Subject: Camera crawler for our sewer inspection vans

We equip inspection vans for sewer contractors and need a pipe inspection camera crawler to go with our cable reel and controls. We expect to buy 400 a year. Crews work with it daily in sewage and grit, and one person lowers it into the manhole, so keep it under 16 kg.

It must pass a 300 mm pipe and hold the lens on the pipe's centre line in anything from 400 to 600 mm, adjusted from the van while it still looks along the pipe. The view must turn endlessly about the pipe's axis and swing at least 130 degrees each way. The driver also needs light, a view backwards and a beacon that can be found from the street. Later we want to offer the same chassis and camera in 150 mm pipes, on small running gear of our own.

It drives at 12 m/min or more and tows 300 m of cable. Offset joints and ridges of debris must not strand it. If it dies, we pull it out by the cable, so the connection must hold 880 N. Whatever it runs on should come off by hand at the roadside.

Our cable is 6.5 mm thick, weighs 45 g/m and has an aramid braid and three twisted pairs, for supply, CAN and video. The reel gives 96 V DC, isolated, behind a 2 A slow fuse; the supply loop is 14 ohms. The crawler should run on about 100 W. Protection is IP68, at 1 bar of water.

This is a premium product: a crawler lost in a sewer costs our customers more than a dearer part, but we'll compare your price with others.

We understand that you machine, cut, bend and weld metal yourselves, and buy in castings, forgings, mouldings, gears, heat treatment, plating and electronics.

## Design

**What the pipe and the cable ask for**

The cable weighs 300 x 0.045 = 13.5 kg, or 132 N. At a friction of 0.4 it drags with 53 N in a straight pipe. At 12.5 kg the crawler weighs 123 N, so rubber at 0.6 can pull 74 N. Weight is therefore useful up to the 16 kg limit.

I choose 135 mm wheels, 220 mm over their faces. The tyre's shoulder is an arc of 28 mm radius centred 84 mm from the middle. In a 300 mm pipe the pipe's axis then lies 116 mm above the tyres' lowest line; at 400 mm it is 178 mm, and at 600 mm 287 mm. The lens must reach the last two.

**Decisions**

1. **Six driven wheels, steered by side.** Tracks would touch a round pipe on their edges and need tensioning in grit. Four wheels leave the belly undriven on a crest. The two middle wheels are 85 mm across and hang 25 mm above a flat floor, 8.5 mm below the belly, so they take over there.

2. **One motor a side, lying lengthwise.** The bay is 55 mm wide and a motor case 92 mm long, so it can't lie across. Two 26 mm cases side by side fill 53 mm. A 15:30 bevel pair turns the front axle, and five 38-tooth gears, module 1.25, link the three axles in a greased pocket. A belt would need a tensioner there.
   - Rated torque is 3.5 Nm a side: 2 x 3.5 / 0.0675 = 104 N, above what the tyres can grip.
   - At 35 rpm that is 12.8 W a side. With gearing about 70% efficient, that takes 18 W of the motor's 20 W; this efficiency is a guess and has to be measured.
   - Two keys carry the bevel gear's 5 Nm peak: 500 N / (1.2 x 7 mm) = 60 MPa each.
   - If two wheels carry everything, 71 N (at 14.4 kg) at a tyre's outer edge acts 54 mm beyond the start of the 10 mm journal: 3.8 Nm / 98 mm³ = 39 MPa, before any sideways push and the key seat's notch, which a fatigue sum must still add. Hardenable 420 stainless suits journal and seal track.

3. **Clutches that open without power.** Locked wheels would jam at an offset joint on the way out. A tooth clutch between motor and bevel pinion lets them roll.

4. **A swinging arm for height.** A single-stage column needs 109 mm of stroke. Standing on the lid at 107.5 mm, with the head on top, it can't bring the lens below 216 mm, and 178 mm is needed. More stages mean more sliding seals. An arm of 229 mm, swinging from 4.5 to 59.9 degrees, carries the lens from 157 to 337 mm. Two links parallel to it keep the head level without another motor.
   - Head, light and camera are estimated at 2.4 kg and the arm at 1.4 kg: 2.4 x 9.81 x 0.229 + 1.4 x 9.81 x 0.1 = 6.8 Nm. The drive is rated at 10 Nm, and a gas strut helps.
   - The single-start worm has a lead angle of 3.5 degrees, below the friction angle of greased steel on bronze, so there is no brake; that it holds when shaken has to be tested.
   - The worm wheel sits in a disc-spring clutch set to slip at 18 Nm, or 79 N at the head, its weight included. It is meant to slip before a knock breaks teeth, which isn't shown yet: 18 Nm / 18.75 mm = 960 N, or about 210 MPa at the root if one tooth takes it all. The bronze must be chosen and checked for that.

5. **One camera socket, used twice.** Head and nose have the same 34 mm socket, guide pin and lock screw. The lift plugs into the nose; without the lift, the camera does. That opens the way to 150 mm pipes.

6. **Two camera axes with slip rings.** Rotation runs on two 17 mm bearings round a six-way slip ring. A miniature slip ring in one trunnion carries the wires over the swing, so none twist. The gears are 68:16 and 60:16, so the rated 0.6 and 0.5 Nm ask 0.14 and 0.13 Nm of the motors before losses. Most of the load is seal drag, which must be measured. Tolerance rings slip at 1.3 and 1.1 Nm, above the axes' peaks of 1 and 0.8 Nm.

7. **Dry rooms, the five main ones filled to 0.5 bar.** O-rings seal the covers, and two X-rings with grease between them seal each axle. In air the fill lifts the lid with 0.05 x 238 x 59 = 702 N, or 44 N on each of 16 M3 screws.

8. **A swivelling tail.** The braid is potted in a steel cone inside the plug. The pull goes on through shell, plug body, nut, swivel and two hollow pins to a fork with four M5 screws. The body's thinnest ring, 14.6 over 10 mm, sees 880 / 89 = 10 MPa. The wires pass through a pin, so they don't cross the joint outside.

9. **Metal where it is loaded, plastic over the beacon.** Hull, arm and head are 6061-T6 for weight. Tail, hubs and the lift's rails are stainless. The hull's transmitter lies under an acetal cover, because aluminium would screen it.

10. **Supply and cables.** The supply is sized for both drives at their limit: at 1.75 A the cable loses 24.5 V, so 71.5 V arrive. The converter accepts 43 to 160 V, gives 24 V and cools on the hull's floor. A 4.5 mm high-flex cable runs from the front block past a clip to the arm, close to its pivot, so that the lift takes up little of it.

**Making 400 a year**

- Milled: hull, covers, arm, head, fork, camera block and tail. A casting would still need its seats and seal faces machined, and its tooling has few pieces to pay for it. Bearing seats that share a shaft line are bored in one set-up where they can be.
- Turned: axles, hubs, wheel cores, hand knobs, plug, pins and spindle. Seal tracks and bearing journals are ground.
- Laser-cut: rails, links, cross plate, head cover, thrust washer and face plate.
- Hobbed: the larger spur gears and the worm wheel.
- Moulded: only the tyres, 2,400 a year, vulcanised onto their cores.
- Bought: motors, clutches, bevel gears, small pinions, bearings, slip rings, converter, glass, seals, strut, zoom module, wheel latches and the nylon patches on the hand knobs.

**Building it up and taking it apart**

1. Fit hull bearings, idler pins, axles and gears, then slide the side covers on with their seals.
2. Fit bevel gears and converter. Lower the pinion carrier and the motor bulkhead, and slide each to its shoulder.
3. Add rear camera, tail, main board and wiring; close the lid.
4. Build the lift as a unit, lower it, slide it 19 mm aft into the nose, then screw and lock it.
5. Lock on the camera and screw on the light.
6. Fit hubs, wheels and cable plug; fill and leak-test.

For service the camera leaves by one lock screw and the light by two screws. The side covers have slots to lever them off.

**Against the brief**

Release waits for all the tests, sums and changes that are still called for above and below, the weak spots included.

- Pass 300 mm: met. Lowered, the light's top corner is 120 mm from the pipe's axis, with 150 mm available. The lens then sits 41 mm above centre.
- Centred from 400 to 600 mm: met, 157 to 337 mm for a need of 178 to 287 mm.
- Looks along the pipe at every height: met, by the links.
- 150 mm later: without its hubs, the chassis stays within 70 mm of the camera's axis, out of 75 mm. To be tested with your running gear.
- Under 16 kg: the budget is 12.5 kg, but adding up the pieces gives nearer 14.4 kg. Met by either; to be weighed.
- 12 m/min: met, 14.8 m/min on the full tyre radius and about 13 m/min in a 300 mm pipe, where the tyres run on their shoulders.
- 300 m of cable: met on paper in a straight pipe with good grip. In slime or bends the wheels may slip, even on the straight below a friction of 53 / 123 = 0.43; to be tested. For such slime it needs tyres with more grip, or ballast within the 16 kg.
- Joints and debris: to be tested. A narrow heap between the wheels can still touch the belly; if that strands it, the belly needs more clearance.
- Pull-out at 880 N: met by the metal in a straight pull; the potted cone and a pull at an angle are to be tested.
- Rotation and swing: met, endless and 145 degrees each way.
- Light, rear view, beacon: the rear view is met. The light is missed at full power, because its LEDs run too hot; what it gives when dimmed is to be tested. Hull and light each have a rear camera and a transmitter, but finding the transmitters from the street is to be tested.
- Off by hand: met. The four large wheels come off first, by their buttons, because they overlap the middle pair by 15 mm. Ordinary screws would need a hex key there, so 30 mm hand knobs with an M5 stud hold the middle pair. A nylon patch on the thread keeps them from working loose, and a knob that has come to turn freely is replaced; how they hold in grit has to be tested.
- IP68 at 1 bar: to be tested.
- Daily use in sewage and grit: not shown. Hull, arm and head are drawn in bare aluminium against stainless steel, so they need hard anodising; the wear of seals and tyres is to be tested.
- About 100 W: met. The loads take 3.7 A x 24 V = 89 W, or 97 W with a converter that is 92% efficient. Both drives at their limit would draw 71.5 V x 1.75 A = 125 W, so the main board holds their currents to 2.2 A together. When both pull alike, that is their rated torque, which still gives 104 N; whether that is enough to turn and to climb joints has to be tested.
- Price: not costed.

Weak spots that stay open:

- The clutches are rated at 2.5 Nm, which the 5 Nm peak asks of them even before the bevel gears' losses. They must be stronger, or the drives' current limit lower.
- The lift cable bends on about 29 mm, where 34 mm is usual. It needs a wider path, or a cable rated for that bend.
- At full power I estimate up to 169 °C at the lamp LEDs and 122 °C at the camera's, against a limit of 110 °C. So their boards dim them, by a thermistor beside the LEDs, to stay below that limit; if too little light is left for a 600 mm pipe, they must be better cooled, for which the model has nothing yet.
- With the lift fitted, the cable plug meets the arm's foot before it stands upright. What both bear when the crawler hangs by its cable has to be worked out.
- Camera collar and cable plug are each located by two seats, which asks for close tolerances, still to be calculated.

design.py (build123d, millimetres) builds the pieces and their assembly, and ends with product, the parts list, where each made piece names the folder of its shop programs. Part 1 of 4:

FILE: design.py
"""Six-wheel sewer inspection crawler with lift, pan and rotate camera and top light."""

from math import acos, asin, atan, atan2, cos, degrees, hypot, pi, radians, sin, sqrt, tan

from build123d import *


# ---------------------------------------------------------------- shop standards
SIDES = (-1, 1)  # right, left
PITCH = {1.6: 0.35, 2: 0.4, 2.5: 0.45, 3: 0.5, 4: 0.7, 5: 0.8, 6: 1}  # ISO 261 coarse
FINE = 1  # pitch of all threads from M8 up
CLEAR = {1.6: 1.8, 2: 2.4, 2.5: 2.9, 3: 3.4, 4: 4.5, 5: 5.5, 6: 6.6}  # ISO 273 medium
CAP_HEAD = {1.6: 3, 2: 3.8, 2.5: 4.5, 3: 5.5, 4: 7, 5: 8.5}  # ISO 4762
BUTTON_HEAD = {2.5: 4.7, 3: 5.7, 4: 7.6, 5: 9.5, 6: 10.5}  # ISO 7380
HEX_KEY = {1.6: 1.5, 2: 1.5, 2.5: 2, 3: 2.5, 4: 3, 5: 4}
LOW_HEX_KEY = {2.5: 1.5, 3: 2, 4: 2.5, 5: 3, 6: 4}
SUNK_HEAD = 2.24  # ISO 10642 head, in diameters
GROOVE = {1: (1.35, 0.8), 1.5: (2.1, 1.2), 2: (2.7, 1.6)}  # O-ring cord: width and depth, for 20% squeeze
TURNING_SQUEEZE = 0.12  # of an O-ring that a small motor turns in
LEAD_IN = 0.4
SLIP, TIGHT = 0.04, 0.03  # off a shaft that slides, onto one that is ground and pressed
N7 = 0.015  # off a bore that grips a bearing's outer ring
H7, F7 = 0.01, 0.02  # onto a bore that slides over an outer ring, and over a dowel pin
K6, G5 = 0.005, 0.008  # off the bore and off the shaft of a thin bearing, which is tight on one ring only
END_FLOAT = 0.2  # of a shaft between two bearings
INSERT_D, INSERT_L = 14, 5  # six-way contact inserts
NOTCH_R, NOTCH_D, NOTCH_L = 6.8, 2, 1.5  # for the lug that clocks an insert
GUIDE_R, GUIDE_D, GUIDE_L, GUIDE_PROUD = 10, 3, 14, 8.5  # a socket's guide pin enters 5.5 before the contacts
RING_T, RING_W = 0.5, 4  # tolerance rings, the camera's slip clutches
VALVE_D, PLUG_D, PLUG_L = 8, 10, 6  # fill valves, screw plugs and glands
WIRE_WAY = 6  # drilled ways for six wires

# ---------------------------------------------------------------- crawler, about the middle axle
WHEEL_R, WHEEL_BACK, WHEEL_FACE, WHEEL_LUGS = 67.5, 73, 110, 24
DISC_D, DISC_T, DISC_SCREW_R = 60, 4, 19
CORE_R, CORE_FACE = 52, WHEEL_FACE - DISC_T
MID_R, MID_BACK, MID_FACE, MID_LUGS, MID_CORE_R, MID_DISC_R = 42.5, 51, 70, 22, 31, 24
KNOB_D, KNOB_H, KNOB_STUD = 30, 12, 10  # hold the middle wheels
AXLE_PITCH = 95
AXLES = (AXLE_PITCH, 0, -AXLE_PITCH)
OUTER_AXLES = (AXLE_PITCH, -AXLE_PITCH)
IDLERS = (AXLE_PITCH / 2, -AXLE_PITCH / 2)
HULL_X, HULL_Y, HULL_BOTTOM, HULL_TOP = 128, 43, -34, 36
BAY_X, BAY_Y, BAY_FLOOR, BAY_CORNER = 117, 27.5, -21, 8.5
GEAR_FLOOR, GEAR_ROOM_R, COVER_SEAL_R, IDLER_PIN_FROM = 33.5, 26, 28.3, 28.8
GEAR_MODULE, GEAR_TEETH, GEAR_FROM, GEAR_TO, GEAR_HOLE_D, IDLER_BORE = 1.25, 38, 35, 42.5, 8.5, 10
COVER_X, COVER_Y, BOSS_Y, COVER_SCREW_Z = HULL_X - 2, 49, 55.5, 25
PRY_Z, PRY_DEPTH = 19, 1.5  # slots to lever a side cover off
COVER_SCREWS = [((k - 2.5) * AXLE_PITCH / 2, s * COVER_SCREW_Z) for k in range(6) for s in SIDES]
LID_Y, LID_TOP, CROWN = 38, 40, 47.5
LID_SCREWS = [(x, s * 34) for x in (-88, -62, -36, 0, 36, 88) for s in SIDES] + [(e * 123.7, s * 28) for e in SIDES for s in SIDES]
SONDE_X, SONDE_L, SONDE_W, SONDE_LEAD_X = -10, 90, 52, 22
SONDE_SCREWS = [(SONDE_X + 24 * (k - 1.5), s * 17.5) for k in range(4) for s in SIDES]
LID_VALVE_X, LID_PAD, VENT = 103.5, 5, (68, 18)
LUGS, LUG_IN, LUG_Z, UNPLUG = (52, -120), 38, 42, 19  # the lift slides so far forward to leave the nose
LUG_PLAY, LUG_LEAD = 0.1, 1.5  # beside each rail, and the bevel that leads it in
AXLE_D, JOURNAL_D, AXLE_END, AXLE_THREAD = 12, 10, 68, 10
TRACK_D = 11.8  # the seals' track, which gear and bearing pass untouched
AXLE_SEALS, X_RING, X_GROOVE_D, X_GROOVE_W = (51, 53.8), 1.78, 15, 2  # X-rings AS 568-014, squeezed 10%
HUB_FROM, LOBE_TO, HUB_D, LONG_HUB_END, LATCH_D, LATCH_Y = 56, 61, 22, 92, 16, 85
GEAR_KEY_Y, HUB_KEY_Y, BEVEL_KEY_Y, BEVEL_FACE, KEY_L = 38.9, 62, 23.4, 18, 10
MOTOR_Y, MOTOR_X, MOTOR_L, CLUTCH_X, CLUTCH_L = 13.5, 14, 92, 56, 30
BULKHEAD_T, BULKHEAD_TOP, BULKHEAD_SCREW_Y, MOTOR_SCREW_Z = 8, 18, 23.6, 10.5
BULKHEAD_Y, CARRIER_END, CLUTCH_FLANGE, CLUTCH_SCREWS = BAY_Y - 0.03, 74.5, 3, [(e * 9.5, e * 13.5) for e in SIDES]
BULKHEAD_SCREWS = [(x, s * BULKHEAD_SCREW_Y) for x in (MOTOR_X + BULKHEAD_T / 2, 66.8) for s in SIDES]
CONVERTER_X, CONVERTER_Z, CONVERTER_FOOT = -36, -26, 3
CONVERTER_SCREWS = [(CONVERTER_X + e * 25.4, s * 16) for e in SIDES for s in SIDES]
PINION_TEETH, BEVEL_TEETH, BEVEL_WIDTH = 15, 30, 6
BOARD_POSTS, POST_L = [(-91, s * 21) for s in SIDES], 40
BOARD_SCREWS = [*BOARD_POSTS, (MOTOR_X + BULKHEAD_T / 2, 0)]
NOSE_X, NOSE_Y, NOSE_Z, REAR_EYE_Z = 147, 21, 8, 24  # on small wheels the nose lies at the centre of a 150 mm pipe

# ---------------------------------------------------------------- tail; plug sizes run aft from the swivel's axis
TAIL_X, TAIL_Z, TAIL_PLATE = -147, 2, 3.5
TAIL_SCREWS = [(s * 21, TAIL_Z + e * 23) for s in SIDES for e in SIDES]
TONGUE_Y, EAR_IN, EAR_OUT, PIN_D, PIN_WAY_Y = 15, 16.1, 28, 14, 21  # swivel and lift head share their pins
SWIVEL_R, SWIVEL_L, SWIVEL_ANGLE, SWIVEL_DROOP, SWIVEL_RISE = 15, 35, 18, 15, 57
SEAM_S, SEAM_W, SEAM_DEPTH = 28, 0.5, 0.3
CONTACT_S, PLUG_SEAT, NUT_END, SHELL_FROM, SHELL_END, GUARD_FROM, GUARD_L = 17, 25, 63, 47, 100, 108, 50
FLATS_END, SLEEVE_D, SLEEVE_END = 117, 14.8, 124
PIN_FLANGE_D, PIN_FLANGE, PIN_THREAD_Y = 19, 0.9, 22.8
PIN_FROM, PIN_SEAL_Y, PIN_SEAL_D = 6, 8.5, 14.2  # the seal's bore is relieved, so that only the bush bears
PIN_SEAT_D = 15  # wider than the pin's O-ring, which so passes the ear's wire way untouched
PLUG_KEY_W, PLUG_KEY_R, PLUG_KEY_ANGLE, PLUG_FLANGE = 4.8, 14, 45, 2.5  # enters 2.5 before the thread, 7 before the contacts
BODY_NECK, BODY_END, RELIEF_SEAT = SHELL_FROM + 4, SHELL_FROM + 15, SHELL_FROM + 33
SHELL_THREADS = (BODY_NECK + 2, BODY_END + 1.5), (SHELL_END - 1.6, SHELL_END - 9)
PLUG_SEALS = (CONTACT_S + 4, SHELL_FROM + 2)  # to the swivel and to the shell
TETHER_D, GUARD_D, GUARD_WIRE = 6.5, 13, 2

# ---------------------------------------------------------------- lift frame, about the middle axle
RAIL_OUT, RAIL_T, RAIL_BOTTOM, RAIL_TOP, RAIL_BEVEL = LUG_IN - LUG_PLAY, 4.6, 43.5, 65, 0.7
RAIL_IN = RAIL_OUT - RAIL_T
PIVOT, LINK_OFFSET, STRUT_FOOT = (-137, 71.5), (59, -17), (-112, 55.5)
LINK_FOOT = (PIVOT[0] + LINK_OFFSET[0], PIVOT[1] + LINK_OFFSET[1])
BLOCK_FROM, BLOCK_TO, BLOCK_BOTTOM, BLOCK_SCREW = 150, 171, 30.5, (160, 42)
BLOCK_WAY_X, GLAND_Y, GLAND_Z = 163, 19, 53.5
BLOCK_DOWELS, DOWEL_D, DOWEL_L, DOWEL_PROUD = [(154.5, 60), (166, 35)], 4, 8, 2.4
BARREL_FLOAT, BARREL_GAP, BARREL_SEAL_D = 0.4, 0.1, 12  # the barrel floats on the block and finds the nose's socket by itself
BARREL_SCREWS, SHOULDER_D, SHOULDER_L, SHOULDER_THREAD = [(s * 8.3, 9.5) for s in SIDES], 4, 25, 4
CROSS_L, CROSS_T, CROSS_Z = 37, 6.35, 47.5
CROSS_SCREWS = (LID_VALVE_X - 12, LID_VALVE_X + 12)
CLIP_X, CLIP_Y, CLIP_RISE, CLIP_SCREW_Z, CLIP_TILT, LIFT_CABLE_D = -16, 18, 10, 55, 3, 4.5
LINK_IN, LINK_T, LINK_W, LINK_KNEE, LINK_PIN_L = 29, 3.04, 17, (32, 18), 4.5

# ---------------------------------------------------------------- arm, about its pivot, x along the box
ARM_ANGLE, TIP = 44.3, (228, 21)
ARM_L = hypot(*TIP)
LIFT_ANGLE = ARM_ANGLE + degrees(atan2(TIP[1], TIP[0]))
LIFT_LOW, LIFT_RISE = 18, 180  # head pivot above the base pivot
LIFT_STOP = 11.5
ARM_Y, ARM_BOTTOM, ARM_TOP, ARM_END, ARM_BEVEL, END_BEVEL = 20, 8, 50, 212, 5, 2
FOOT, WHEEL_ROOM_D, PLATE_Y, PIVOT_BOSS_Y = 24, 42, 23, 32.2
FOOT_SCREWS = [(e * 18.5, s * 18.5) for e in SIDES for s in SIDES]
TIE_SCREWS = [(s * 14, 44) for s in SIDES]
SHAFT_D, SHAFT_SQUARE, SHAFT_THREAD, CLUTCH_SEAT_D, CLUTCH_THREAD = 14, 10, 12.2, 17, (-15.2, -8)
SPRING_D, SPRING_T, SPRING_SET = 35.5, 2, 2.2  # pressed from 2.8 high with 5.2 kN, so that the worm wheel slips at 18 Nm
THRUST_D, THRUST_T, TAB_W, TAB_R, TAB_T = 36, 1.9, 4, 7, 1  # the shaft's four slots are those for a tab washer DIN 5406 MB3
WORM_Z, WORM_MODULE, WORM_TEETH, WORM_HALF, WORM_WHEEL_W, WORM_PLAY = 29, 1.25, 30, 10, 10, 0.1
THROAT_HALF = 3.5  # of the wheel's width that bears on the worm; beyond it the gaps run straight and let the grease in
WORM_R, WORM_LEAD = WORM_Z - WORM_MODULE * WORM_TEETH / 2, pi * WORM_MODULE
WORM_HELIX, THROAT_R = degrees(atan(WORM_LEAD / (2 * pi * WORM_R))), WORM_R - 1.1 * WORM_MODULE
SPIGOT_D, SPIGOT_END, LIFT_MOTOR_X, LIFT_MOTOR_L, WORM_TAIL, WORM_JOURNAL = 32, 30, 34, 78, -20, 7
WORM_TAIL_D = 7.985  # slides into the bearing 608, which is tight in the foot and has no room for an anvil behind it
SPIGOT_SCREW_R, LIFT_MOTOR_SCREW_R, WORM_SCREW_X = 14, 8.5, 20.5
MOTOR_ROOM_D, MOTOR_ROOM_Z = 28, WORM_Z - 1.5  # low, to keep clear of the wet screw holes and to pass the wires under the motor
DECK_FROM, DECK_Z, BAY_MID, LEDGE_Z = 126, 47, 169, 17
DECK_SCREWS = [(BAY_MID + e * 39.3, s * 11.5) for e in SIDES for s in SIDES]
LIFT_BOARD_X, LIFT_BOARD_SCREW = 166.5, 23.5
ELBOW_D, ELBOW_ANGLE, ELBOW_DROP, ELBOW_L = 8, 45, 5, 11
ELBOW_X, ELBOW_Y, ELBOW_TURN = 31.5, -12, 75  # close to the pivot, so that the lift takes up little cable
ARM_VALVE_X, REST_X, REST_SCREW_Y, REST_H, STRUT_TOP = 171, 193.5, 11, 9, (91, 41)
STRUT_Y, STRUT_PIN_L, STRUT_SPACER, STRUT_THREADS = (ARM_Y + RAIL_IN) / 2, 8.6, 4.6, (5.5, 8.2)

# ---------------------------------------------------------------- head and light, about the head pivot
HEAD_BACK, HEAD_FRONT, HEAD_TOP, CLEVIS_X = -15, 79, 35, 14
LINK_PAD, LINK_SEAT_D = 0.7, 12.6
HEAD_BAY, HEAD_FLOOR, HEAD_COVER_Y = (33.5, 7), -18, 26
HEAD_COVER_SCREWS = [(HEAD_BAY[0] + e * 15.5, HEAD_BAY[1] + s * 18) for e in SIDES for s in SIDES]
HEAD_BOARD_SCREW = 12.5
HEAD_VALVE, LOCK_X, LOCK_DIMPLE, LOCK_GAP, LOCK_THREAD, LIGHT_PLUG_X = (30, 3), 68, 1.8, 0.5, 17, 22
LOCK_BORE_D, LOCK_BORE_L, LOCK_COLLAR, LOCK_SEAL = 9, 6.5, 6, 3.8
LIGHT_BACK, LIGHT_FRONT, LIGHT_FACE, LIGHT_Y, LIGHT_BOTTOM, LIGHT_TOP = -28, 38, 42, 40, 38, 75
LIGHT_SCREWS = [(6, s * 20) for s in SIDES]
LAMP_Y, LAMP_Z, LAMP_BOARD_X, LIGHT_VALVE_X = 19.5, 56.5, 33, -8
LIGHT_SONDE, LIGHT_SONDE_Z, LIGHT_SONDE_LEAD_Y = (-1, 30.5), LIGHT_BOTTOM + 1.5, 28  # outside the metal, under the left overhang
LIGHT_FACE_SCREWS = [(s * y, z) for s in SIDES for y, z in ((34.5, 42.5), (33, 69))]

# ---------------------------------------------------------------- camera, from the head's front face
ROLL_ANGLE = -5
SOCKET_D, SOCKET_L, NECK_D, COLLAR_D, COLLAR_FROM, COLLAR_END = 34, 15, 36, 58, 17, 27.5
RING_FROM, FORK_FROM, FORK_BASE, FORK_Y, FORK_Z = 23, 31, 73, 36, 36
CHEEK_IN, CHEEK_FLOOR, CHEEK_Z, CHEEK_R, CHEEK_COVER_Y, CAMERA_Y = 26.5, 29, 28, 22, 39, 40.5
CHEEK_REBATE, CHEEK_RIM, RIM_PLAY = 1.4, 2.2, 0.05
CHEEK_SCREWS = [(49, 13), (74, 25), (74, -25)]
SWING_X, SWING_RANGE, CAP_D = 118, 145, 37
STOP_R = 13.3
FINE_MODULE, FINE_PINION, ROLL_TEETH, IDLER_TEETH, SWING_TEETH = 0.5, 16, 68, 72, 60
CAP_X = SWING_X - FINE_MODULE * (IDLER_TEETH + SWING_TEETH) / 2
SWING_MOTOR_X = CAP_X - FINE_MODULE * (IDLER_TEETH + FINE_PINION) / 2
ROLL_MOTOR_Z = FINE_MODULE * (ROLL_TEETH + FINE_PINION) / 2
FLANGE_D, FLANGE_FROM, FLANGE_TO, FLANGE_SCREW_R, RING_SCREW_R = 56, 32, 35, 23, 32.7
PILOT_END, PILOT_BORE, FORK_SEAL_D, ROLL_HUB_D, ROLL_RING_X = 33, 53.4, 59, 24, 22.9
ROLL_BEARINGS, SWING_BEARING_Y, FINE_FROM, FINE_TO = (5, 17), 29.5, 32.8, 35.7
MICRO_MOTOR_L, MICRO_SCREW, FORK_VALVE_X, STEM_FLANGE_D, HOLDER_SEAL = 34, 4.5, 52, 13, -3
SPIGOT_SEAL, HOLDER_D, HOLDER_STEP, HOLDER_SCREW_X, HOLDER_SCREW_R, SPINDLE_END = 3.5, 28, -8, -11, 16.4, 2
# camera block, about the swing axis
EYE_BACK, EYE_JOINT, EYE_FRONT, EYE_HALF, EYE_FLOOR, EYE_BAY, FACE_T = -34, 17, 33.5, 26, -27, (36, 41, 8), 1.52
EYE_SCREWS = [(e * 20.5, s * 20.5) for e in SIDES for s in SIDES]
TRUNNION_D, ZOOM_SCREW_Z, LED_BOARD_X, LASER_Y = 10, 17.7, 24, 12.5
TRUNNION_NOSE_D, TRUNNION_STEP, TRUNNION_RING_Y, TRUNNION_SEALS = 8, 23.2, 18.6, (24.6, CHEEK_IN + 1.2)
TRUNNION_END, SWING_BOSS_D = SWING_BEARING_Y + 3.8, 19
CAPSULE_D, CAPSULE_FROM, CAPSULE_TO, STEM_D, STEM_FLATS, STEM_END = 5.5, 20, 31.2, 4, 3, 34.3  # the swing's slip ring
GLASS_T, LENS_D, PULL_THREAD = 3, 15, 6
LED_SCREWS = [(s * 12.5, s * 6.5) for s in SIDES]

# ---------------------------------------------------------------- nets of the plugs, from pin 1
TETHER_PINS = ["+96V", "GND", "TETHER_H", "TETHER_L", "LINE_P", "LINE_N"]
BUS_PINS = ["+24V", "GND", "CANH", "CANL", "VIDEO", "VIDEO_RTN"]
FUSED_PINS = {name: [f"+24V_{name}", *BUS_PINS[1:]] for name in ("BUS", "CAMERA", "LIGHT")}
CONVERTER_PINS = ["+24V", "+24V", "GND", "GND", "VIN"]
MOTOR_PINS = {name: [f"{name}_M1", f"{name}_M2", "+3V3", "GND", f"{name}_ENC1", f"{name}_ENC2"] for name in ("RIGHT", "LEFT", "LIFT", "ROLL", "SWING")}
CLUTCH_PINS, SONDE_PINS = ["+24V_CLUTCH", "CLUTCH"], ["SONDE_M1", "SONDE_M2"]
REAR_PINS = ["+24V", "GND", "PICTURE", "VIDEO_RTN"]
FUSED_REAR_PINS = ["+24V_REAR", *REAR_PINS[1:]]
ZOOM_PINS = ["+12V", "GND", "PICTURE", "VISCA"]
EYE_PINS = [*ZOOM_PINS, "LAMP", "LASER"]

UP = (Align.CENTER, Align.CENTER, Align.MIN)
DOWN = (Align.CENTER, Align.CENTER, Align.MAX)
CUT = Mode.SUBTRACT


# ================================================================ places: z points out of the face
def on_side(s, x=0, y=0, z=0):
    return Pos(x, s * y, z) * Rot(-90 * s, 0, 0)


def fore(x=0, y=0, z=0):
    return Pos(x, y, z) * Plane.YZ.location


def aft(x=0, y=0, z=0):
    return Pos(x, y, z) * Rot(0, 0, 180) * Plane.YZ.location


def under(x=0, y=0, z=0):
    return Pos(x, y, z) * Rot(180, 0, 0)


def side_plane(y):
    return Plane.XZ.offset(-y)


def circle_of(radius, count, start=0):
    return [(radius * cos(a), radius * sin(a)) for a in (radians(start + 360 * k / count) for k in range(count))]


# ================================================================ features
def drilled(d, depth):
    Cylinder(d / 2, depth, align=DOWN, mode=CUT)


def seat(d, depth):
    """A bore with a lead-in."""
    drilled(d, depth)
    Cone(d / 2, d / 2 + LEAD_IN, LEAD_IN, align=DOWN, mode=CUT)


def tapped(d, depth):
    """A blind thread, with the core hole two pitches deeper."""
    pitch = PITCH.get(d, FINE)
    drilled(d, depth)
    drilled(d - pitch, depth + 2 * pitch)


def reamed(d, depth):
    """A blind hole for a pin ISO 2338 m6, drilled deeper than the reamer goes."""
    drilled(d, depth)
    drilled(round(d - 0.3, 1), depth + 1)


def countersunk(d, depth):
    top = SUNK_HEAD * d / 2
    drilled(CLEAR[d], depth)
    Cone(CLEAR[d] / 2, top, top - CLEAR[d] / 2, align=DOWN, mode=CUT)


def counterbored(d, depth, sunk):
    drilled(CLEAR[d], depth)
    drilled(CAP_HEAD[d] + 0.4, sunk)


def turned(*points, mode=Mode.ADD):
    """Revolves the outline through (radius, z) about z."""
    revolve(Face(Wire.make_polygon([(r, 0, z) for r, z in points])), Axis.Z, mode=mode)


def stepped(start, *steps, bore=False, edge=LEAD_IN):
    """A shaft, or a bore, from z = start through steps (diameter, z at its end); its open corners are chamfered."""
    way = -1 if bore else 1
    radii = [-way * 1000, *(d / 2 for d, _ in steps), -way * 1000]
    points, z0 = [(0, start)], start
    for k, (d, z1) in enumerate(steps):
        r = d / 2
        first, last = (edge and z1 - z0 > 2.4 * edge and way * (r - other) > 2.6 * edge for other in (radii[k], radii[k + 2]))
        points += [(r - way * edge, z0), (r, z0 + edge)] if first else [(r, z0)]
        points += [(r, z1 - edge), (r - way * edge, z1)] if last else [(r, z1)]
        z0 = z1
    turned(*points, (0, z0), mode=CUT if bore else Mode.ADD)


def ring(inner, outer, z0, z1, mode=Mode.ADD):
    turned((inner / 2, z0), (outer / 2, z0), (outer / 2, z1), (inner / 2, z1), mode=mode)


def shaft_groove(bore, z, cord, turning=False):
    """The groove for an O-ring that seals in that bore."""
    width, depth = GROOVE[cord]
    depth = cord * (1 - TURNING_SQUEEZE) if turning else depth
    ring(bore - 2 * depth, bore + 1, z - width / 2, z + width / 2, CUT)


def face_groove(plane, outline, cord, way=-1):
    """The groove for an O-ring in a flat face; outline(grow) is its middle line."""
    width, depth = GROOVE[cord]
    extrude(plane * (outline(width / 2) - outline(-width / 2)), depth, dir=plane.z_dir * way, mode=CUT)


def insert_notch():
    """Takes the lug of a contact insert, on either side of the mating face."""
    with Locations((0, -NOTCH_R)):
        Cylinder(NOTCH_D / 2, 2 * NOTCH_L, mode=CUT)


def camera_socket(depth):
    """Alike in the head and in the hull's nose, with contacts, guide pin and lock screw; the wires go on to that depth."""
    seat(SOCKET_D, SOCKET_L)
    drilled(INSERT_D, SOCKET_L + INSERT_L)
    drilled(10, depth)
    with Locations((0, 0, -SOCKET_L)):
        insert_notch()
    with Locations((0, GUIDE_R, -SOCKET_L)):
        reamed(GUIDE_D, GUIDE_L - GUIDE_PROUD)
    with Locations(on_side(1, 0, HEAD_TOP, LOCK_X - HEAD_FRONT)):
        seat(LOCK_BORE_D, LOCK_BORE_L)
        drilled(6, HEAD_TOP - SOCKET_D / 2 + 1)


def spigot_keys():
    """What clocks and locks a spigot in a camera socket; z runs into the spigot from its end."""
    insert_notch()
    with Locations(under(0, GUIDE_R)):
        seat(GUIDE_D + 0.1, GUIDE_PROUD + 0.5)
    with Locations(on_side(1, 0, SOCKET_D / 2, SOCKET_L + LOCK_X - HEAD_FRONT)):
        drilled(4.2, LOCK_DIMPLE)


def holder_screw_places(radius):
    """Three in a T, so that the contact holder fits the collar one way only."""
    return [Rot(0, 0, angle) * fore(radius, 0, HOLDER_SCREW_X) for angle in (0, 180, 270)]


def key_seat(d, z, width, length, side=1):
    """DIN 6885 seat in a shaft."""
    extrude(Plane.YZ.offset(side * (d / 2 - 0.6 * width)) * slot(length, width, (0, z), 90), side * width, mode=CUT)


def keyway_top(d, width):
    return d / 2 + 0.4 * width + 0.2


def keyway(d, width):
    """DIN 6885 way through a hub."""
    Box(keyway_top(d, width), width, 400, align=(Align.MIN, Align.CENTER, Align.CENTER), mode=CUT)


def toothed(module, teeth, z0, z1):
    extrude(Plane.XY.offset(z0) * gear_outline(module, teeth), z1 - z0, dir=(0, 0, 1))


def hex_socket(z, key, depth):
    extrude(Plane.XY.offset(z) * hexagon(key), -depth, mode=CUT)


# ================================================================ sketches
def rounded(width, height, radius, grow=0, at=(0, 0)):
    with BuildSketch() as sketch:
        with Locations(at):
            RectangleRounded(width + 2 * grow, height + 2 * grow, radius + grow)
    return sketch.sketch


def slot(length, width, at=(0, 0), angle=0):
    with BuildSketch() as sketch:
        with Locations(at):
            SlotOverall(length, width, rotation=angle)
    return sketch.sketch


def hexagon(flats):
    with BuildSketch() as sketch:
        RegularPolygon(flats / 2, 6, major_radius=False)
    return sketch.sketch


def cornered(*corners):
    """A polygon through (x, y) or (x, y, corner radius), anticlockwise."""
    with BuildSketch() as sketch:
        Polygon(*[c[:2] for c in corners], align=None)
        for x, y, radius in (c for c in corners if len(c) == 3):
            fillet(sketch.vertices().sort_by_distance((x, y, 0))[0], radius)
    return sketch.sketch


def bevelled(half, bottom, top, upper, lower):
    """A box section with bevelled upper and lower corners."""
    right = [(half - lower, bottom), (half, bottom + lower)] if lower else [(half, bottom)]
    right += [(half, top - upper), (half - upper, top)]
    return cornered(*right, *[(-y, z) for y, z in reversed(right)])


def flank(module, teeth, backlash, shift=0, addendum=1):
    """(radius, half angle) along a 20 degree involute tooth: root, start of the involute, middle, tip; shift is in mm."""
    pitch_r, pressure = module * teeth / 2, radians(20)
    base, root, tip = pitch_r * cos(pressure), pitch_r - 1.25 * module + shift, pitch_r + addendum * module + shift

    def half_angle(r):
        roll = acos(min(base / r, 1))
        return (pi * module / 2 + 2 * shift * tan(pressure) - backlash) / (2 * pitch_r) + tan(pressure) - pressure - tan(roll) + roll

    start = max(base, root)
    return [(r, half_angle(r)) for r in (root, start, (start + tip) / 2, tip)]


def gear_outline(module, teeth):
    points, edges = flank(module, teeth, 0.08 * module), []
    for k in range(teeth):
        rise, fall, following = (
            [(r * cos(2 * pi * n / teeth + way * a), r * sin(2 * pi * n / teeth + way * a)) for r, a in points]
            for n, way in ((k, -1), (k, 1), (k + 1, -1)))
        edges += [Edge.make_three_point_arc(*side[1:]) for side in (rise, fall)]
        edges += [Edge.make_line(a, b) for a, b in (rise[:2], fall[:2], (rise[3], fall[3]), (fall[0], following[0])) if a != b]
    return Face(Wire(edges))


def scalloped(radius):
    """The line round the row of five gears, passing inside the cover screws."""
    with BuildSketch() as sketch:
        with Locations(*[(x, 0) for x in AXLES + IDLERS]):
            Circle(radius)
        fillet([v for v in sketch.vertices() if abs(v.Y) > 1], hypot(AXLE_PITCH / 4, COVER_SCREW_Z) - radius)
    return sketch.sketch


def lobes(grow=0):
    """The three driving lobes of a hub."""
    corner = 8 + grow
    return cornered(*[(x, y, corner) for x, y in circle_of(8.5 + 2 * corner, 3)])


def plug_key(grow=0):
    """The tether plug's key, seen from the cable's side; grown, its way in the swivel."""
    length = PLUG_KEY_R + 4 * grow
    return slot(length, PLUG_KEY_W - 0.2 + 2 * grow, circle_of(length / 2, 1, PLUG_KEY_ANGLE)[0], PLUG_KEY_ANGLE)


def taper_to_nose(x0, x1, half, nose, corner):
    """A cheek's line: parallel from x0 to x1, then tapering onto a circle about the swing axis."""
    reach = hypot(SWING_X - x1, half)
    angle = atan2(half, x1 - SWING_X) - acos(nose / reach)
    x, z = SWING_X + nose * cos(angle), nose * sin(angle)
    with BuildSketch() as sketch:
        with BuildLine():
            Polyline((x, z), (x1, half), (x0, half), (x0, -half), (x1, -half), (x, -z))
            ThreePointArc((x, -z), (SWING_X + nose, 0), (x, z))
        make_face()
        fillet([v for v in sketch.vertices() if abs(v.X - x1) < 0.01], half)
        if corner:
            fillet(sketch.vertices().group_by(Axis.X)[0], corner)
    return sketch.sketch


def cheek_pocket(grow=0):
    return taper_to_nose(54 - grow, CAP_X, 20.5 + grow, 17.5 + grow, 8 + grow)


def light_section():
    right = [(LIGHT_Y, LIGHT_BOTTOM, 3), (LIGHT_Y, LIGHT_TOP - 8, 1), (LIGHT_Y - 8, LIGHT_TOP, 1)]
    return cornered(*right, *[(-y, z, r) for y, z, r in reversed(right)])


def eye_section():
    return bevelled(EYE_HALF, -EYE_HALF, EYE_HALF, 5, 5)


# Middle lines of the covers' seals
def cover_seal_line(grow=0):
    return scalloped(COVER_SEAL_R + grow)


def lid_seal_line(grow=0):
    return rounded(2 * BAY_X, 2 * BAY_Y, BAY_CORNER, 2.2 + grow)


def sonde_seal_line(grow=0):
    return rounded(SONDE_L, SONDE_W, 9, grow - 3, (SONDE_X, 0))


def deck_seal_line(grow=0):
    return rounded(68, 25, 6.5, 2.2 + grow, (BAY_MID, 0))


def head_seal_line(grow=0):
    return rounded(29, 34, 9, 1.7 + grow, HEAD_BAY)


def light_seal_line(grow=0):
    return slot(2 * LAMP_Y + 30.4 + 2 * grow, 30.4 + 2 * grow, (0, LAMP_Z))


def fork_seal_line(grow=0):
    return Face(Wire.make_circle(FORK_SEAL_D / 2 + grow))


def cheek_seal_line(grow=0):
    return cheek_pocket(GROOVE[1][1] / 2 - RIM_PLAY + grow)


def eye_seal_line(grow=0):
    return rounded(*EYE_BAY, 1.6 + grow)


def window_seal_line(grow=0):
    return rounded(*EYE_BAY, GROOVE[1.5][0] / 2 + grow)


# ================================================================ hull
def make_hull():
    with BuildPart() as hull:
        profile = cornered((-HULL_X, HULL_BOTTOM, 5), (HULL_X, HULL_BOTTOM, 9), (HULL_X, HULL_TOP), (-HULL_X, HULL_TOP))
        extrude(Plane.XZ * profile, HULL_Y, both=True)
        top = Plane.XY.offset(HULL_TOP)
        extrude(top * rounded(2 * BAY_X, 2 * BAY_Y, BAY_CORNER), BAY_FLOOR - HULL_TOP, mode=CUT)
        face_groove(top, lid_seal_line, 1.5)
        floor = Plane.XY.offset(BAY_FLOOR)
        for x0, x1, z in ((-85, 10, CONVERTER_Z), (30, 54, -29), (83, 115, -29)):  # wells for the converter and for lightness
            extrude(floor * rounded(x1 - x0, 2 * BAY_Y - 4, BAY_CORNER, at=((x0 + x1) / 2, 0)), z - BAY_FLOOR, mode=CUT)
        for x in (MOTOR_X + BULKHEAD_T, CARRIER_END):  # bulkhead and carrier slide between the walls up to these shoulders
            extrude(floor * rounded(6, 22, 1, at=(x + 3, 0)), 2.5)
        right = [(NOSE_Y, NOSE_Z - NOSE_Y, NOSE_Y - 1), (NOSE_Y, NOSE_Z + 10, 10), (11, NOSE_Z + HEAD_TOP, 2)]
        extrude(Plane.YZ.offset(HULL_X) * cornered(*right, *[(-y, z, r) for y, z, r in reversed(right)]), NOSE_X - HULL_X)
        for s in SIDES:
            wall = side_plane(s * HULL_Y)
            for x in LUGS:  # lugs for the lift's rails
                lug = cornered((x - 7, HULL_TOP), (x + 7, HULL_TOP), (x + 7, CROWN, 4), (x - 7, CROWN, 4))
                extrude(wall * lug, s * (HULL_Y - LUG_IN))
                with Locations((x, s * LUG_IN, CROWN)):
                    Box(16, sqrt(2) * LUG_LEAD, sqrt(2) * LUG_LEAD, rotation=(45, 0, 0), mode=CUT)
            extrude(wall * scalloped(GEAR_ROOM_R), s * (HULL_Y - GEAR_FLOOR), mode=CUT)
            face_groove(wall, cover_seal_line, 1.5, s)
        with Locations(*[on_side(s, x, HULL_Y, LUG_Z) for s in SIDES for x in LUGS]):
            drilled(CLEAR[5], HULL_Y - LUG_IN)
        with Locations(*[on_side(s, x, GEAR_FLOOR) for s in SIDES for x in AXLES]):
            seat(19 - N7, 5)  # bearing 6800
            drilled(17, GEAR_FLOOR - BAY_Y)
        with Locations(*[on_side(s, x, GEAR_FLOOR) for s in SIDES for x in IDLERS]):
            seat(8, GEAR_FLOOR - IDLER_PIN_FROM + 0.2)  # pin ISO 2338 m6
            drilled(6, GEAR_FLOOR - BAY_Y)  # to drive it out
        with Locations(*[on_side(s, x, HULL_Y, z) for s in SIDES for x, z in COVER_SCREWS],
                       *[Pos(x, y, HULL_TOP) for x, y in LID_SCREWS],
                       *[Pos(x, y, BAY_FLOOR) for x, y in BULKHEAD_SCREWS],
                       *[Pos(x, y, BULKHEAD_TOP - POST_L) for x, y in BOARD_POSTS]):
            tapped(3, 6.8)
        with Locations(*[(x, y, CONVERTER_Z) for x, y in CONVERTER_SCREWS]):
            tapped(2.5, 5.7)
        with Locations(*[(x, y, BULKHEAD_TOP) for x, y in BOARD_POSTS]):
            drilled(7, POST_L)
        with Locations(*[aft(-HULL_X, y, z) for y, z in TAIL_SCREWS]):
            tapped(5, 7.7)
        with Locations(aft(-HULL_X, 0, REAR_EYE_Z)):  # rear camera behind its window
            drilled(18, 3.2)
            drilled(12, HULL_X - BAY_X)
        with Locations(aft(-HULL_X, PIN_WAY_Y, TAIL_Z)):  # tether wires
            drilled(11, GROOVE[1.5][1])
            drilled(WIRE_WAY, 14)
        with Locations(fore(NOSE_X, 0, NOSE_Z)):  # takes the lift's barrel or, for small pipes, the camera
            camera_socket(NOSE_X - BAY_X)
    return hull.part


def make_side_cover():
    with BuildPart() as cover:
        extrude(Plane.XY.offset(HULL_Y) * rounded(2 * COVER_X, 66, 8), COVER_Y - HULL_Y)
        chamfer(cover.edges().group_by(Axis.Z)[-1], 3)
        with Locations(*[(x, 0, COVER_Y) for x in AXLES]):
            Cylinder(15, BOSS_Y - COVER_Y, align=UP)
        chamfer(cover.edges().group_by(Axis.Z)[-1], 1)
        with Locations(*[under(x, 0, HULL_Y) for x in AXLES]):
            seat(24 + H7, 6)  # slides over the bearing 6901, which stays on its axle
            drilled(20, 6.3)
            drilled(TRACK_D + 0.2, BOSS_Y - HULL_Y)
        with Locations(*[(x, 0, y) for x in AXLES for y in AXLE_SEALS]):  # the outer ring keeps grit from the inner; grease lies between
            Cylinder(X_GROOVE_D / 2, X_GROOVE_W, mode=CUT)
        with Locations(*[under(x, 0, HULL_Y) for x in IDLERS]):
            seat(8 + F7, 4.2)  # the idler pins dowel the cover
        for place in [(e * COVER_X, s * PRY_Z) for e in SIDES for s in SIDES]:
            extrude(Plane.XY.offset(HULL_Y) * rounded(8, 8, 3.5, at=place), PRY_DEPTH, mode=CUT)
        with Locations(*[(x, z, COVER_Y) for x, z in COVER_SCREWS]):
            countersunk(3, COVER_Y - HULL_Y)
    return cover.part


def make_lid():
    with BuildPart() as lid:
        with BuildSketch(Plane.XY.offset(HULL_TOP)):
            RectangleRounded(2 * HULL_X - 0.4, 2 * LID_Y, 3)
            with Locations(*[(x + UNPLUG / 2, s * (LID_Y + 1)) for x in (LUGS[0], LUGS[1] - 2) for s in SIDES]):
                RectangleRounded(21 + UNPLUG, 12, 3.5, mode=CUT)  # the rails' feet slide here
        extrude(amount=LID_TOP - HULL_TOP)
        extrude(Plane.XY.offset(LID_TOP) * rounded(44, SONDE_W, 6, at=(60, 0)), LID_PAD)
        chamfer(lid.edges().group_by(Axis.Z)[-1], 2)
        with Locations(*[(x, y, LID_TOP) for x, y in LID_SCREWS]):
            countersunk(3, 4)
        with Locations(*[under(x, y, HULL_TOP) for x, y in SONDE_SCREWS]):
            counterbored(2.5, 4, 1)
        with Locations((SONDE_LEAD_X, 0, LID_TOP)):
            drilled(9, 4)
        with Locations((LID_VALVE_X, 0, LID_TOP)):
            drilled(VALVE_D, 4)
        with Locations((*VENT, LID_TOP + LID_PAD)):  # lets the air out while the hull is flushed with dry gas
            drilled(4, LID_TOP + LID_PAD - HULL_TOP)
    return lid.part


def make_sonde_cover():
    """Plastic, so that the locating transmitter's field gets out."""
    with BuildPart() as cover:
        base = Plane.XY.offset(LID_TOP)
        extrude(base * rounded(SONDE_L, SONDE_W, 5, at=(SONDE_X, 0)), CROWN - LID_TOP)
        chamfer(cover.edges().group_by(Axis.Z)[-1], 1.5)
        extrude(base * rounded(76, 18, 4, at=(SONDE_X, 0)), 5, mode=CUT)
        face_groove(base, sonde_seal_line, 1.5, 1)
        with Locations(*[under(x, y, LID_TOP) for x, y in SONDE_SCREWS]):
            tapped(2.5, 5.7)
    return cover.part


def make_bulkhead():
    with BuildPart() as plate:
        half = BULKHEAD_Y
        section = cornered((-half, BAY_FLOOR, 1), (half, BAY_FLOOR, 1), (half, BULKHEAD_TOP - 5), (6, BULKHEAD_TOP - 2),
                           (4, BULKHEAD_TOP), (-4, BULKHEAD_TOP), (-6, BULKHEAD_TOP - 2), (-half, BULKHEAD_TOP - 5))
        extrude(Plane.YZ * section, BULKHEAD_T)
        with Locations(*[fore(BULKHEAD_T, s * MOTOR_Y) for s in SIDES]):
            seat(13, BULKHEAD_T)  # the motor's pilot
        with Locations(*[fore(BULKHEAD_T, s * MOTOR_Y, e * MOTOR_SCREW_Z) for s in SIDES for e in SIDES]):
            counterbored(3, BULKHEAD_T, 3)
        with Locations(*[(BULKHEAD_T / 2, s * BULKHEAD_SCREW_Y, BULKHEAD_TOP) for s in SIDES]):
            counterbored(3, BULKHEAD_TOP - BAY_FLOOR, 9.5)
        with Locations((BULKHEAD_T / 2, 0, BULKHEAD_TOP)):
            tapped(3, 6)
    return plate.part


def make_pinion_carrier():
    """Holds both clutches, and each bevel pinion in two bearings that are bored in line."""
    length, top = CARRIER_END - CLUTCH_X, BULKHEAD_TOP - 1
    with BuildPart() as carrier:
        extrude(Plane.YZ.offset(CLUTCH_X) * rounded(2 * BULKHEAD_Y, top - BAY_FLOOR, 1, at=(0, (top + BAY_FLOOR) / 2)), length)
        with Locations(*[fore(CARRIER_END, s * MOTOR_Y) for s in SIDES]):
            seat(19 - N7, 5)  # bearing 6800
            drilled(16, length - BULKHEAD_T)
        with Locations(*[fore(CLUTCH_X + BULKHEAD_T, s * MOTOR_Y) for s in SIDES]):
            seat(13 - N7, BULKHEAD_T)  # bearing 686 and the clutch's pilot
        with Locations(*[aft(CLUTCH_X, s * MOTOR_Y + y, z) for s in SIDES for y, z in CLUTCH_SCREWS]):
            tapped(3, 5.8)
        with Locations(*[(x, y, BULKHEAD_TOP) for x, y in BULKHEAD_SCREWS[2:]]):
            counterbored(3, BULKHEAD_TOP - BAY_FLOOR, 9.5)
    return carrier.part


# ================================================================ axles, gears and wheels: z runs outward from the centre plane
def axle(start):
    with BuildPart() as shaft:
        stepped(start, (JOURNAL_D, GEAR_FLOOR), (12.5, GEAR_FLOOR + 0.5), (16, GEAR_FROM - END_FLOAT), (AXLE_D, COVER_Y), (TRACK_D, HUB_FROM),
                (JOURNAL_D - 0.02, AXLE_END))
        turned((TRACK_D / 2, HUB_FROM - 0.8), (TRACK_D / 2, HUB_FROM), (TRACK_D / 2 - 0.15, HUB_FROM), mode=CUT)  # leads it into the seals
        key_seat(AXLE_D, GEAR_KEY_Y, 4, 8)
        key_seat(JOURNAL_D, HUB_KEY_Y, 3, KEY_L)
        with Locations((0, 0, AXLE_END)):
            tapped(5, AXLE_THREAD)
    return shaft.part


def make_axle():
    return axle(GEAR_FLOOR - 5)


def make_drive_axle():
    with BuildPart() as shaft:
        add(axle(BEVEL_FACE - 2.5))
        for side in SIDES:
            key_seat(JOURNAL_D, BEVEL_KEY_Y, 3, KEY_L, side)
        ring(8, 11, BEVEL_FACE - 1.05, BEVEL_FACE, CUT)  # DIN 6799 size 8
    return shaft.part


def drive_gear_disc():
    toothed(GEAR_MODULE, GEAR_TEETH, GEAR_FROM, GEAR_TO)
    with Locations(*[(x, y, GEAR_TO) for x, y in circle_of(14.3, 8, 22.5)]):
        drilled(GEAR_HOLE_D, GEAR_TO - GEAR_FROM)  # lighten it and carry grease


def make_axle_gear():
    with BuildPart() as gear:
        drive_gear_disc()
        stepped(GEAR_TO, (18.5, HULL_Y))
        stepped(GEAR_FROM, (AXLE_D, HULL_Y), bore=True)
        keyway(AXLE_D, 4)
    return gear.part


def make_idler_gear():
    with BuildPart() as gear:
        drive_gear_disc()
        stepped(GEAR_FROM, (IDLER_BORE, GEAR_TO), bore=True)
    return gear.part


def hub(end):
    with BuildPart() as body:
        extrude(Plane.XY.offset(HUB_FROM) * lobes(-0.1), LOBE_TO - HUB_FROM)
        stepped(HUB_FROM, (HUB_D - SLIP, end))
    return body.part


def make_short_hub():
    with BuildPart() as body:
        add(hub(AXLE_END + 1))
        stepped(HUB_FROM, (JOURNAL_D, AXLE_END + 1), bore=True, edge=0.2)
        keyway(JOURNAL_D, 3)
    return body.part


def make_long_hub():
    with BuildPart() as body:
        add(hub(LONG_HUB_END))
        stepped(HUB_FROM, (JOURNAL_D, AXLE_END + 0.3), (LATCH_D, LONG_HUB_END), bore=True, edge=0.2)
        ring(LATCH_D - 1, LATCH_D + 2, LATCH_Y - 2, LATCH_Y + 1.7, CUT)  # the wheel's latch balls catch here
        keyway(JOURNAL_D, 3)
    return body.part


def core_rim():
    return [(CORE_R, WHEEL_BACK), (CORE_R, CORE_FACE - 12), (CORE_R - 12, CORE_FACE)]


def make_wheel_core():
    with BuildPart() as core:
        turned((0, HUB_FROM), (19, HUB_FROM), (20, HUB_FROM + 1), (20, WHEEL_BACK), *core_rim(), (0, CORE_FACE))
        ring(40, 2 * CORE_R - 6, WHEEL_BACK, CORE_FACE - 13, CUT)
        ring(47, 2 * CORE_R - 24, WHEEL_BACK, CORE_FACE - 3.5, CUT)
        stepped(HUB_FROM, (HUB_D, LONG_HUB_END + 1), (20, CORE_FACE), bore=True, edge=0)  # M20 x 1 for the latch
        extrude(Plane.XY.offset(HUB_FROM) * lobes(), LOBE_TO - HUB_FROM, mode=CUT)
        with Locations(under(0, 0, LOBE_TO)):
            seat(HUB_D, 1)
        with Locations(*[(x, y, CORE_FACE) for x, y in circle_of(DISC_SCREW_R, 3, 90)]):
            tapped(5, 10.2)
    return core.part


def tyre(radius, back, crown, face, side_r, depth, lugs, gap):
    """A tyre that is round from its back to the crown, then curves in to the side wall, with grooves across it."""
    with BuildPart() as rubber:
        with BuildSketch(Plane.XZ):
            with BuildLine():
                Polyline((side_r, face), (0, face), (0, back), (radius, back), (radius, crown))
                TangentArc((radius, crown), (side_r, face), tangent=(0, 1))
            make_face()
        revolve(axis=Axis.Z)
        with BuildPart(mode=Mode.PRIVATE) as groove:
            with BuildSketch(Plane.XZ):
                with BuildLine():
                    Polyline((side_r - depth, face), (radius + 1, face), (radius + 1, back), (radius - depth, back), (radius - depth, crown))
                    TangentArc((radius - depth, crown), (side_r - depth, face), tangent=(0, 1))
                make_face()
            extrude(amount=gap / 2, both=True)
        with PolarLocations(0, lugs, 90 + 180 / lugs):
            add(groove.part, mode=CUT)
    return rubber.part


def make_tyre():
    with BuildPart() as rubber:
        add(tyre(WHEEL_R, WHEEL_BACK, WHEEL_FACE - 26, WHEEL_FACE - 0.5, 51, 6, WHEEL_LUGS, 6.5))
        turned((0, WHEEL_BACK), *core_rim(), (DISC_D / 2 + 0.2, CORE_FACE), (DISC_D / 2 + 0.4, WHEEL_FACE), (0, WHEEL_FACE), mode=CUT)
    return rubber.part

def make_wheel_disc():
    with BuildPart() as disc:
        stepped(CORE_FACE, (DISC_D, WHEEL_FACE))
        stepped(CORE_FACE, (12, WHEEL_FACE), bore=True)  # a finger reaches the latch's button
        with Locations(*[(x, y, WHEEL_FACE) for x, y in circle_of(DISC_SCREW_R, 3, 90)]):
            drilled(12, 2.8)
            drilled(CLEAR[5], DISC_T)
    return disc.part


def middle_rim():
    return [(MID_CORE_R, MID_BACK), (MID_CORE_R, MID_FACE - 10), (MID_DISC_R, MID_FACE - 3), (MID_DISC_R, MID_FACE)]


def make_middle_core():
    with BuildPart() as core:
        turned((0, MID_BACK), *middle_rim(), (0, MID_FACE))
        stepped(MID_BACK, (36, HUB_FROM), (HUB_D, MID_FACE), bore=True)
        extrude(Plane.XY.offset(HUB_FROM) * lobes(), LOBE_TO - HUB_FROM, mode=CUT)
    return core.part


def make_middle_tyre():
    with BuildPart() as rubber:
        add(tyre(MID_R, MID_BACK, MID_FACE - 15, MID_FACE - 1.5, 31, 4, MID_LUGS, 4))
        turned((0, MID_BACK), *middle_rim(), (0, MID_FACE), mode=CUT)
    return rubber.part


def make_middle_knob():
    """Turned by hand; a nylon patch on its M5 stud keeps it from working loose."""
    with BuildPart() as knob:
        with Locations((0, 0, MID_FACE)):
            Cylinder(KNOB_D / 2, KNOB_H, align=UP)
        fillet(knob.edges().sort_by(Axis.Z)[-1], 1.5)
        stepped(MID_FACE - KNOB_STUD, (5, MID_FACE + 1))
        with Locations(*[(x, y, MID_FACE + KNOB_H) for x, y in circle_of(KNOB_D / 2 + 1.5, 6)]):
            drilled(8, KNOB_H - 2)  # finger grips, above a full flange
    return knob.part


# ================================================================ tail and tether plug
def pin_bores(x, z):
    """Both ears of a fork, for the pressed hollow pins."""
    with Locations(*[on_side(s, x, EAR_OUT, z) for s in SIDES]):
        seat(PIN_SEAT_D, EAR_OUT)


def tongue_bores(x, z):
    """A tongue's seal bore and its two bush seats."""
    with Locations(*[on_side(s, x, TONGUE_Y, z) for s in SIDES]):
        seat(PIN_D + 2, 4)
        with Locations((0, 0, -4)):
            seat(PIN_SEAL_D, TONGUE_Y - 4)


def make_tail_fork():
    with BuildPart() as fork:
        with BuildSketch(Plane.XZ):
            with Locations((TAIL_X, TAIL_Z)):
                Circle(SWIVEL_R + 1)
                Rectangle(-HULL_X - TAIL_X, 2 * SWIVEL_R + 2, align=(Align.MIN, Align.CENTER))
        extrude(amount=EAR_OUT, both=True)
        Box(400, 2 * EAR_IN, 60, mode=CUT)
        extrude(Plane.YZ.offset(-HULL_X) * rounded(2 * EAR_OUT, 63, 6, at=(0, 3.5)), -TAIL_PLATE)
        pin_bores(TAIL_X, TAIL_Z)
        with Locations(*[fore(-HULL_X, y, z) for y, z in TAIL_SCREWS]):
            drilled(CLEAR[5], TAIL_PLATE)
        with Locations(fore(-HULL_X, 0, REAR_EYE_Z)):
            drilled(13, TAIL_PLATE)
        with Locations(fore(-HULL_X, PIN_WAY_Y, TAIL_Z)):
            drilled(WIRE_WAY, -HULL_X - TAIL_X)
    return fork.part


def make_swivel():
    droop = radians(SWIVEL_DROOP)
    heel = (-HULL_X - TAIL_PLATE - TAIL_X - SWIVEL_R * sin(droop)) / cos(droop)  # stops on the fork's plate
    with BuildPart() as block:
        with BuildSketch(Plane.XZ):
            with BuildLine():
                toe = (SWIVEL_R * cos(droop), -SWIVEL_R * sin(droop))
                Polyline((0, SWIVEL_R), (-SWIVEL_L, SWIVEL_R), (-SWIVEL_L, -SWIVEL_R), (heel, -SWIVEL_R), toe)
                ThreePointArc(toe, (SWIVEL_R, 0), (0, SWIVEL_R))
            make_face()
        extrude(amount=TONGUE_Y, both=True)
        chamfer(block.faces().filter_by(Axis.Y).edges(), 2)
        neck = bevelled(TONGUE_Y - SEAM_DEPTH, SEAM_DEPTH - SWIVEL_R, SWIVEL_R - SEAM_DEPTH, 2, 2)
        extrude(Plane.YZ.offset(-SEAM_S) * (rounded(2 * TONGUE_Y, 2 * SWIVEL_R, 1, 1) - neck), SEAM_W, mode=CUT)
        tongue_bores(0, 0)
        with Locations(aft(-SWIVEL_L)):
            drilled(24, 8.4)  # M24 x 1 for the plug's nut
            drilled(24 - FINE, SWIVEL_L - PLUG_SEAT)
            drilled(INSERT_D, SWIVEL_L - CONTACT_S + INSERT_L)
            drilled(9, SWIVEL_L)
        with Locations(aft(-PLUG_SEAT)):
            seat(18, PLUG_SEAT - CONTACT_S)
        with Locations(aft(-CONTACT_S)):
            insert_notch()
        extrude(Plane(aft(-PLUG_SEAT)) * plug_key(0.1), SWIVEL_L - PLUG_SEAT, mode=CUT)
    return block.part


def make_hollow_pin():
    with BuildPart() as pin:
        stepped(PIN_FROM, (PIN_D - 0.06, EAR_IN), (PIN_SEAT_D + TIGHT, EAR_OUT), (PIN_FLANGE_D, EAR_OUT + PIN_FLANGE))
        shaft_groove(PIN_SEAL_D, PIN_SEAL_Y, 1.5)
        stepped(PIN_FROM, (PLUG_D - FINE, PIN_THREAD_Y), (PLUG_D, EAR_OUT + PIN_FLANGE), bore=True, edge=0)
        with Locations(fore(PIN_D, 0, PIN_WAY_Y)):
            drilled(WIRE_WAY, PIN_D)
        with Locations((PIN_FLANGE_D / 2, 0, EAR_OUT + PIN_FLANGE)):  # the press tool keys here, in line with the cross hole
            drilled(NOTCH_D, PIN_FLANGE)
    return pin.part


def make_plug_body():
    with BuildPart() as body:
        stepped(CONTACT_S, (18 - SLIP, BODY_NECK), (16, BODY_END))
        with BuildSketch(Plane.XY.offset(PLUG_SEAT)) as flange:
            Circle(10.5)
            add(plug_key())
            fillet(flange.vertices().sort_by_distance((0, 0, 0))[:2], 1.2)
        extrude(amount=PLUG_FLANGE)
        ring(14.6, 17, BODY_NECK, BODY_NECK + 2, CUT)  # relief of the M16 x 1 thread
        for z in PLUG_SEALS:
            shaft_groove(18, z, 1)
        stepped(CONTACT_S, (INSERT_D, CONTACT_S + INSERT_L), (10, BODY_END), bore=True)
        with Locations((0, 0, CONTACT_S)):
            insert_notch()
    return body.part


def make_plug_nut():  # its grip is knurled, drawn plain
    with BuildPart() as nut:
        stepped(PLUG_SEAT + PLUG_FLANGE, (24, SWIVEL_L + 0.5), (34, NUT_END - 7), (33, NUT_END))
        ring(22.6, 25, SWIVEL_L - 1.5, SWIVEL_L + 0.5, CUT)  # relief of the M24 x 1 thread
        stepped(PLUG_SEAT + PLUG_FLANGE, (18.5, SHELL_FROM - 1), (29, NUT_END), bore=True)
    return nut.part


def make_plug_shell():
    with BuildPart() as shell:
        turned((0, SHELL_FROM), (13.5, SHELL_FROM), (14, SHELL_FROM + 0.5), (14, NUT_END + 3), (9.5, SHELL_END), (0, SHELL_END))
        front, rear = SHELL_THREADS
        stepped(BODY_NECK, (16.5, front[0]), (16, front[1]), (16 - FINE, RELIEF_SEAT), (7, SHELL_END - 12), (12 - FINE, rear[1]),
                (12, rear[0]), (12.5, SHELL_END), bore=True, edge=0)
        with Locations(under(0, 0, SHELL_FROM)):
            seat(18, BODY_NECK - SHELL_FROM)
    return shell.part


def make_strain_relief():
    """The tether's aramid braid is spread and potted in its cone; under pull it bears on the shell."""
    start, r = BODY_END + 0.3, 7.4
    with BuildPart() as sleeve:
        turned((6, start), (r, start), (r, RELIEF_SEAT - 0.5), (r - 0.5, RELIEF_SEAT), (TETHER_D / 2, RELIEF_SEAT), (TETHER_D / 2, RELIEF_SEAT - 5))
    return sleeve.part


def make_tail_nut():
    with BuildPart() as nut:
        stepped(SHELL_END - 6, (12, SHELL_END), (20, SHELL_END + 3), (17, FLATS_END), (SLEEVE_D, SLEEVE_END))
        ring(10.6, 13, SHELL_END - 2, SHELL_END, CUT)  # relief of the M12 x 1 thread
        stepped(SHELL_END - 6, (7, GUARD_FROM), (GUARD_D - 0.15, SLEEVE_END), bore=True, edge=0.3)
        with Locations(*[(s * 9.5, 0, SHELL_END + 3) for s in SIDES]):
            Box(4, 20, 20, align=UP, mode=CUT)  # flats for a 15 mm spanner
    return nut.part


def make_bend_guard():  # a close-wound coil, drawn as its tube
    with BuildPart() as spring:
        ring(GUARD_D - 2 * GUARD_WIRE, GUARD_D, 0, GUARD_L)
    return spring.part


# ================================================================ lift frame
def rail_outline():
    front, rear = LUGS
    return cornered((rear - 7, HULL_TOP, 2), (rear + 5, HULL_TOP, 1), (rear + 5, RAIL_BOTTOM, 2.5), (front - 7, RAIL_BOTTOM, 2.5),
                    (front - 7, HULL_TOP, 1), (front + 7, HULL_TOP, 1), (front + 7, RAIL_BOTTOM, 2.5), (HULL_X + 3, RAIL_BOTTOM, 5),
                    (BLOCK_FROM - 2, BLOCK_BOTTOM, 5), (BLOCK_TO, BLOCK_BOTTOM, 2), (BLOCK_TO, RAIL_TOP, 2), (-72, RAIL_TOP, 80),
                    (PIVOT[0] - 25, PIVOT[1] + 18.3, 11))


def make_right_rail():
    with BuildPart() as rail:
        extrude(side_plane(-RAIL_IN) * rail_outline(), RAIL_T)
        chamfer(rail.faces().sort_by(Axis.Y)[0].edges(), RAIL_BEVEL)
        extrude(side_plane(-RAIL_OUT) * slot(78, 7, (60, RAIL_TOP + 1)), -3, taper=45, mode=CUT)  # eased where it is carried
        for d, places in ((5, [LINK_FOOT, *[(x, LUG_Z) for x in LUGS]]), (4, [STRUT_FOOT]), (CLEAR[3], [(x, CROSS_Z) for x in CROSS_SCREWS]),
                          (CLEAR[6], [BLOCK_SCREW])):
            with Locations(*[on_side(-1, x, RAIL_OUT, z) for x, z in places]):
                drilled(d, RAIL_T)
        with Locations(on_side(-1, PIVOT[0], RAIL_OUT, PIVOT[1])):  # tight on the pivot shaft, whose screw draws it on
            Box(SHAFT_SQUARE - N7, SHAFT_SQUARE - N7, RAIL_T, align=DOWN, mode=CUT)
        with Locations(*[on_side(1, x, -RAIL_IN, z) for x, z in BLOCK_DOWELS]):
            reamed(DOWEL_D + F7, DOWEL_PROUD + 0.2)
    return rail.part


def make_left_rail():
    with BuildPart() as rail:
        mirror(make_right_rail(), Plane.XZ)
        with Locations(on_side(1, CLIP_X, RAIL_OUT, CLIP_SCREW_Z)):
            drilled(4, RAIL_T)
    return rail.part


def make_cross_plate():
    with BuildPart() as plate:
        Box(CROSS_L, 2 * RAIL_IN, CROSS_T)
        with Locations((0, 0, CROSS_T / 2)):
            seat(28, CROSS_T)  # over the hull's fill valve
        with Locations(*[on_side(s, x - LID_VALVE_X, RAIL_IN) for s in SIDES for x in CROSS_SCREWS]):
            tapped(3, 6.5)
    return plate.part
